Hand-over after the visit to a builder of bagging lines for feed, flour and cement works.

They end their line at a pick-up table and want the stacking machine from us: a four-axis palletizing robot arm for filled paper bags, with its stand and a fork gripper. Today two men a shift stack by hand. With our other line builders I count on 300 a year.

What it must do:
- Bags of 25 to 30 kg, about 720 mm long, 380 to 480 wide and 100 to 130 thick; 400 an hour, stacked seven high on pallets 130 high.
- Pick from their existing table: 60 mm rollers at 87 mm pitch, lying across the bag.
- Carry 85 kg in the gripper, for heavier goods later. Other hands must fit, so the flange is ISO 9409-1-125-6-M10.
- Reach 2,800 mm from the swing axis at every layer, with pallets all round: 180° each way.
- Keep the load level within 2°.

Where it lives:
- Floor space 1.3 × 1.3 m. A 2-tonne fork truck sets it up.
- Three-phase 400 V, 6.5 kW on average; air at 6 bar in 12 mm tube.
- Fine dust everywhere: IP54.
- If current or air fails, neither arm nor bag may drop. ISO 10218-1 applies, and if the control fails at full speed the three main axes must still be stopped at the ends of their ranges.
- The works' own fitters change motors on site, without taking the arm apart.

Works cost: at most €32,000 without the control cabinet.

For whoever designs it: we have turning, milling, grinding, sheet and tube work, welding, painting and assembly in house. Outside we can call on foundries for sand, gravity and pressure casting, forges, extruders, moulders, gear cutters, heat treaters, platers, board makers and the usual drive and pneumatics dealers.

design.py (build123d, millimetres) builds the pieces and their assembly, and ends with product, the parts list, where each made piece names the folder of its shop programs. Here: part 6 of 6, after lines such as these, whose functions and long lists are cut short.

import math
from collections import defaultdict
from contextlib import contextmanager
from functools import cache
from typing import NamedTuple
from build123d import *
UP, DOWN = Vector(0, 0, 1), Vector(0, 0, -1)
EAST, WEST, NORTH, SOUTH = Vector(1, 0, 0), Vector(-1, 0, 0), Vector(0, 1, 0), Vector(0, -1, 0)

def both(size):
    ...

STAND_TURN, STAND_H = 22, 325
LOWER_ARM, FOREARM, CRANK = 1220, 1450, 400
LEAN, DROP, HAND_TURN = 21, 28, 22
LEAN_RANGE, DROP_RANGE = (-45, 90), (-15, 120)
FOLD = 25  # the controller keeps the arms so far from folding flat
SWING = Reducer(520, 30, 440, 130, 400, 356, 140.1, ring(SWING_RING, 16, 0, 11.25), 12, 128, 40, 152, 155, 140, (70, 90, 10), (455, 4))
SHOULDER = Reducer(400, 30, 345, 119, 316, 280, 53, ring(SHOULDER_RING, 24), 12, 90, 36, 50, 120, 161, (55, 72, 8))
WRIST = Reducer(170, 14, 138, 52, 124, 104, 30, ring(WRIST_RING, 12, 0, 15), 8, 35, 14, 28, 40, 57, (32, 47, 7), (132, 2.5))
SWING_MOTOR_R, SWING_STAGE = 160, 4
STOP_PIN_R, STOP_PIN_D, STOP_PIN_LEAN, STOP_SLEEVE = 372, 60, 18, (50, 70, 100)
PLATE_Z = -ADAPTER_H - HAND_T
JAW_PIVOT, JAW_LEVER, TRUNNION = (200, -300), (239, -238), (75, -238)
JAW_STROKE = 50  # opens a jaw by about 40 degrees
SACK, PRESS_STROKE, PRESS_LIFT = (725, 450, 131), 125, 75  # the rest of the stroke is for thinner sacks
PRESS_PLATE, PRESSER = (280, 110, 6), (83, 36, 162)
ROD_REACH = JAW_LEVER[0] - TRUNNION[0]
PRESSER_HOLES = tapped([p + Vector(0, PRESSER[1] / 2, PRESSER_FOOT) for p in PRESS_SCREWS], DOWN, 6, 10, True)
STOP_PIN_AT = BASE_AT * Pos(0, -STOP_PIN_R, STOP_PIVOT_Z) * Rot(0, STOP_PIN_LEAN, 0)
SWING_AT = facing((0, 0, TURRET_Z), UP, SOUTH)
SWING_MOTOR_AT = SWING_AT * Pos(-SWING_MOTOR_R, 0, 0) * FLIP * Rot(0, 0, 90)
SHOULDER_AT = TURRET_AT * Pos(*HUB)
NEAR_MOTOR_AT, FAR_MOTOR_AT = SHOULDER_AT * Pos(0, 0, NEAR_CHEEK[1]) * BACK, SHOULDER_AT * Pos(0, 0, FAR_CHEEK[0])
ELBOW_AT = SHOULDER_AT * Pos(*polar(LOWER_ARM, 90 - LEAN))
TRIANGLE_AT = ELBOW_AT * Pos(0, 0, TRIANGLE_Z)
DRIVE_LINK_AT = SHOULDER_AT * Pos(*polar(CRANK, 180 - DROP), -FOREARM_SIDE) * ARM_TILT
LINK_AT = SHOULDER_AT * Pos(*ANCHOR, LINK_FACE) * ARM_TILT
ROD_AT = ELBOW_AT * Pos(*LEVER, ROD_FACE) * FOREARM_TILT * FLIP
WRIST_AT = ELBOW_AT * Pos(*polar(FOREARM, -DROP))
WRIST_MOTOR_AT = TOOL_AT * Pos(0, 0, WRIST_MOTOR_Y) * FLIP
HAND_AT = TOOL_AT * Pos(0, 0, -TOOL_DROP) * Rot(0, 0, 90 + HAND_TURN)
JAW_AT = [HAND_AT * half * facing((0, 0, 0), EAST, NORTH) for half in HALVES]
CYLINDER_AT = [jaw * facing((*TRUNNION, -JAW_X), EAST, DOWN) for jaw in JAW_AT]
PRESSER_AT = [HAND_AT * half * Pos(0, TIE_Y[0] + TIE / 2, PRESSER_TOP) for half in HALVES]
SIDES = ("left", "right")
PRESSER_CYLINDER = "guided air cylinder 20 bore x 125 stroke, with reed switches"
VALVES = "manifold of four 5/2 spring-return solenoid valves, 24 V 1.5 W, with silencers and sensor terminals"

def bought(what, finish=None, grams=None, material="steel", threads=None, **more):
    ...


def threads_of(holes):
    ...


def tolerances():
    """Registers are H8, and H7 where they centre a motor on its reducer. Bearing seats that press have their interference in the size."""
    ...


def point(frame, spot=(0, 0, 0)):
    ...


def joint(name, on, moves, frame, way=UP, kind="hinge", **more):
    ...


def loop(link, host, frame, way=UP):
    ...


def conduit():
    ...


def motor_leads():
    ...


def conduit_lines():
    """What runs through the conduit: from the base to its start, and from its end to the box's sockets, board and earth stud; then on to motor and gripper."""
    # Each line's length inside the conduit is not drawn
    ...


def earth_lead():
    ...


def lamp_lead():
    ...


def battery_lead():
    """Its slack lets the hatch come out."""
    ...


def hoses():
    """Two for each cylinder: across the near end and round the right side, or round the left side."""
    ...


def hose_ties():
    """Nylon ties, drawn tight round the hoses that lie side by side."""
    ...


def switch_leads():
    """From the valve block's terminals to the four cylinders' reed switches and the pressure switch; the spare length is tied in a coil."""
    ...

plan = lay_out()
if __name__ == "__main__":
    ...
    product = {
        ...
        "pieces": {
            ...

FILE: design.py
            "Presser rods": bought(PRESSER_CYLINDER, "chrome", 600, threads=threads_of(PRESSER_HOLES)),
            "Valve block": bought(VALVES, "aluminium", 720, "aluminium"),
            "Valve coil": bought(VALVES, "black plastic", 60, "PA6"),
            "Regulator": bought("air regulator G1/4, 0.5 to 8 bar, with non-return valve, gauge and pressure switch", "aluminium", 380, "aluminium"),
            "Pallet": bought("wooden block pallet 1390 x 1030", "walnut", 16000, "pine", prop=True),
            "Sack": bought("filled paper sack, 25 kg", "#c9a273 paint", 25000, "card", prop=True),
            **plan.screw_kinds,
        },
        "bodies": plan.bodies,
        "joins": plan.joins,
        # The ranges are the controller's, measured from the pose as drawn. Stops with buffers stand beyond both ends of axes 1, 2 and 3, and both ends of the fold.
        # Axes 2 and 3 also limit each other by FOLD, and the controller keeps the hand off stand, floor and pallet; each range is given alone
        "joints": [
            joint("swing", "stand", "turret", SWING_AT, range=[STAND_TURN + end for end in both(180)]),
            joint("lower arm", "turret", "lower arm", SHOULDER_AT, DOWN, range=[lean - LEAN for lean in LEAN_RANGE]),
            joint("crank", "turret", "crank", SHOULDER_AT, DOWN, range=[drop - DROP for drop in DROP_RANGE], after={"lower arm": DROP_RANGE[1] + FOLD - 90 - LEAN}),
            joint("elbow", "lower arm", "forearm", ELBOW_AT, DOWN),
            joint("drive link", "crank", "drive link", DRIVE_LINK_AT, DOWN),
            joint("levelling link", "turret", "levelling link", LINK_AT, DOWN),
            joint("triangle", "lower arm", "triangle", TRIANGLE_AT, DOWN),
            joint("upper rod", "triangle", "upper rod", ROD_AT),
            joint("wrist", "forearm", "wrist", WRIST_AT, DOWN),
            joint("tool", "wrist", "hand", HAND_AT, range=[-360, 360]),
            joint("swing stop", "stand", "swing stop", STOP_PIN_AT, SOUTH, range=[0, 2 * STOP_PIN_LEAN]),
            joint("centre gear", "turret", "centre gear", SWING_AT),
            joint("swing rotor", "turret", "swing rotor", SWING_MOTOR_AT, DOWN),
            joint("lower arm rotor", "turret", "lower arm rotor", NEAR_MOTOR_AT),
            joint("crank rotor", "turret", "crank rotor", FAR_MOTOR_AT, DOWN),
            joint("tool rotor", "wrist", "tool rotor", WRIST_MOTOR_AT, DOWN),
            *[joint(f"{side} jaw", "hand", f"{side} jaw", at * Pos(*JAW_PIVOT)) for side, at in zip(SIDES, JAW_AT)],
            *[joint(f"{side} trunnion", "hand", f"{side} cylinder", at, EAST) for side, at in zip(SIDES, CYLINDER_AT)],
            *[joint(f"{side} piston", f"{side} cylinder", f"{side} piston", at, DOWN, "slide", range=[0, JAW_STROKE]) for side, at in zip(SIDES, CYLINDER_AT)],
            *[joint(f"{side} presser", "hand", f"{side} presser", at * Pos(0, PRESSER[1] / 2), UP, "slide", range=[0, PRESS_LIFT]) for side, at in zip(SIDES, PRESSER_AT)],  # the sack ends the stroke; without one the plate goes 50 lower
        ],
        "stops": [{"joint": "swing stop", "at": at, "between": ["Swing stop pin-1", "Base-1"]} for at in (0, 2 * STOP_PIN_LEAN)],
        "loops": [
            loop("drive link", "forearm", DRIVE_LINK_AT * Pos(LOWER_ARM, 0)),
            loop("levelling link", "triangle", LINK_AT * Pos(LOWER_ARM, 0)),
            loop("upper rod", "wrist", ROD_AT * Pos(FOREARM, 0)),
            *[loop(f"{side} piston", f"{side} jaw", at * Pos(0, 0, ROD_REACH), EAST) for side, at in zip(SIDES, CYLINDER_AT)],
        ],
        "followers": [{"joint": "swing stop", "between": ["Stop sleeve-1", "Swing plate-1"], "pushed": True}],
        "couples": [
            {"follows": "centre gear", "drive": "swing", "ratio": SWING.ratio / SWING_STAGE, "between": ["Centre gear-1", "Swing crankshaft-1"], "unit": True},
            {"follows": "swing rotor", "drive": "centre gear", "ratio": -SWING_STAGE, "between": ["Swing pinion-1", "Centre gear-1"], "unit": True},
            {"follows": "lower arm rotor", "drive": "lower arm", "ratio": SHOULDER.ratio, "between": ["Shoulder input gear-1", "Shoulder crankshaft-1"], "unit": True},
            {"follows": "crank rotor", "drive": "crank", "ratio": SHOULDER.ratio, "between": ["Shoulder input gear-2", "Shoulder crankshaft-4"], "unit": True},
            {"follows": "tool rotor", "drive": "tool", "ratio": WRIST.ratio, "between": ["Wrist input gear-1", "Wrist crankshaft-1"], "unit": True},
        ],
        # Rated: the motor's torque x ratio x 0.85. The cylinders' two figures are pull and push at 6 bar
        "drives": [
            {"joint": "swing", "by": ["Large stator-1", "Large rotor-1"], "rated": 4100, "peak": 7000, "speed": 128, "brake": True},
            {"joint": "lower arm", "by": ["Large stator-2", "Large rotor-2"], "rated": 4700, "peak": 8000, "speed": 110, "brake": True},
            {"joint": "crank", "by": ["Large stator-3", "Large rotor-3"], "rated": 4700, "peak": 8000, "speed": 110, "brake": True},
            {"joint": "tool", "by": ["Small stator-1", "Small rotor-1"], "rated": 230, "peak": 680, "speed": 350, "brake": True},
            *[{"joint": f"{side} piston", "by": [f"Jaw cylinder-{k}", f"Jaw cylinder rod-{k}"], "rated": 990, "peak": 1175, "speed": 150} for k, side in enumerate(SIDES, 1)],
            *[{"joint": f"{side} presser", "by": [f"Presser cylinder-{k}", f"Presser rods-{k}"], "rated": 140, "peak": 185, "speed": 300} for k, side in enumerate(SIDES, 1)],
        ],
        "tools": [{"on": "Hand plate-1", "at": point(HAND_AT, (0, 0, PLATE_Z)), "payload_kg": 85}],
        # Rails, all from the controller's cabinet by the two base sockets:
        #   400 V, 3 phases: a drive and a lead for each motor, 21 A (36 A peak) for axes 1 to 3 by the first socket, and 5 A (14 A peak) for axis 4 by the second.
        #     The cabinet's fuses guard them, its stop circuit cuts all four drives, and a fence keeps people off the moving links.
        #   Earth: a core in each motor's lead, and a lead of its own to the stud in the connector plate, and on from there through the conduit to the stud in the wrist box. The gripper carries only 24 V.
        #   24 V, 4 A: the four brakes, each by a pair in its motor's lead; they close when the stop circuit opens.
        #   5 V, 0.8 A: the four encoders, each by its own lead to its drive; 3.6 V from the battery board keeps their turn counts.
        #   24 V, 1 A: the lamp by its lead; the hand board, and through it four valve coils, the reed switches and the pressure switch, by the signal lead in the conduit.
        #   Air, 6 bar: from the inlet by the 12 mm tube in the conduit to regulator, valves and cylinders. Without current the valves shut the jaws; a non-return valve holds them if the air fails.
        "cables": [conduit(), *motor_leads(), *conduit_lines(), earth_lead(), lamp_lead(), battery_lead(), *hoses(), *hose_ties(), *switch_leads()],
        "order": plan.order,
        "show": [
            {"move": {"lower arm": -25, "crank": -15}, "seconds": 0.8},
            {"move": {"swing": 90, "tool": -90}, "seconds": 1.1},
            {"move": {"lower arm": 0, "crank": 25}, "seconds": 0.8},
            {"move": {"lower arm": -25, "crank": -15}, "seconds": 0.8},
            {"move": {"swing": 0, "tool": 0}, "seconds": 1.1},
            {"move": {"lower arm": 0, "crank": 0}, "seconds": 0.8},
            {"move": {f"{side} {part}": to for side in SIDES for part, to in (("piston", JAW_STROKE), ("presser", PRESS_LIFT))}, "seconds": 0.6},
        ],
        "stands": False,
        "mounted": [copy for copy in plan.bodies["stand"] if copy.startswith(("Front foot", "Rear foot", "Floor anchor", "Pallet"))],  # the four corner feet are anchored; the middle foot and the pallet only stand on the floor
        "tolerances": tolerances(),
        "spec": {"grams": 1545000, "volts": 400, "watts": 6500, "ip": 54},
    }
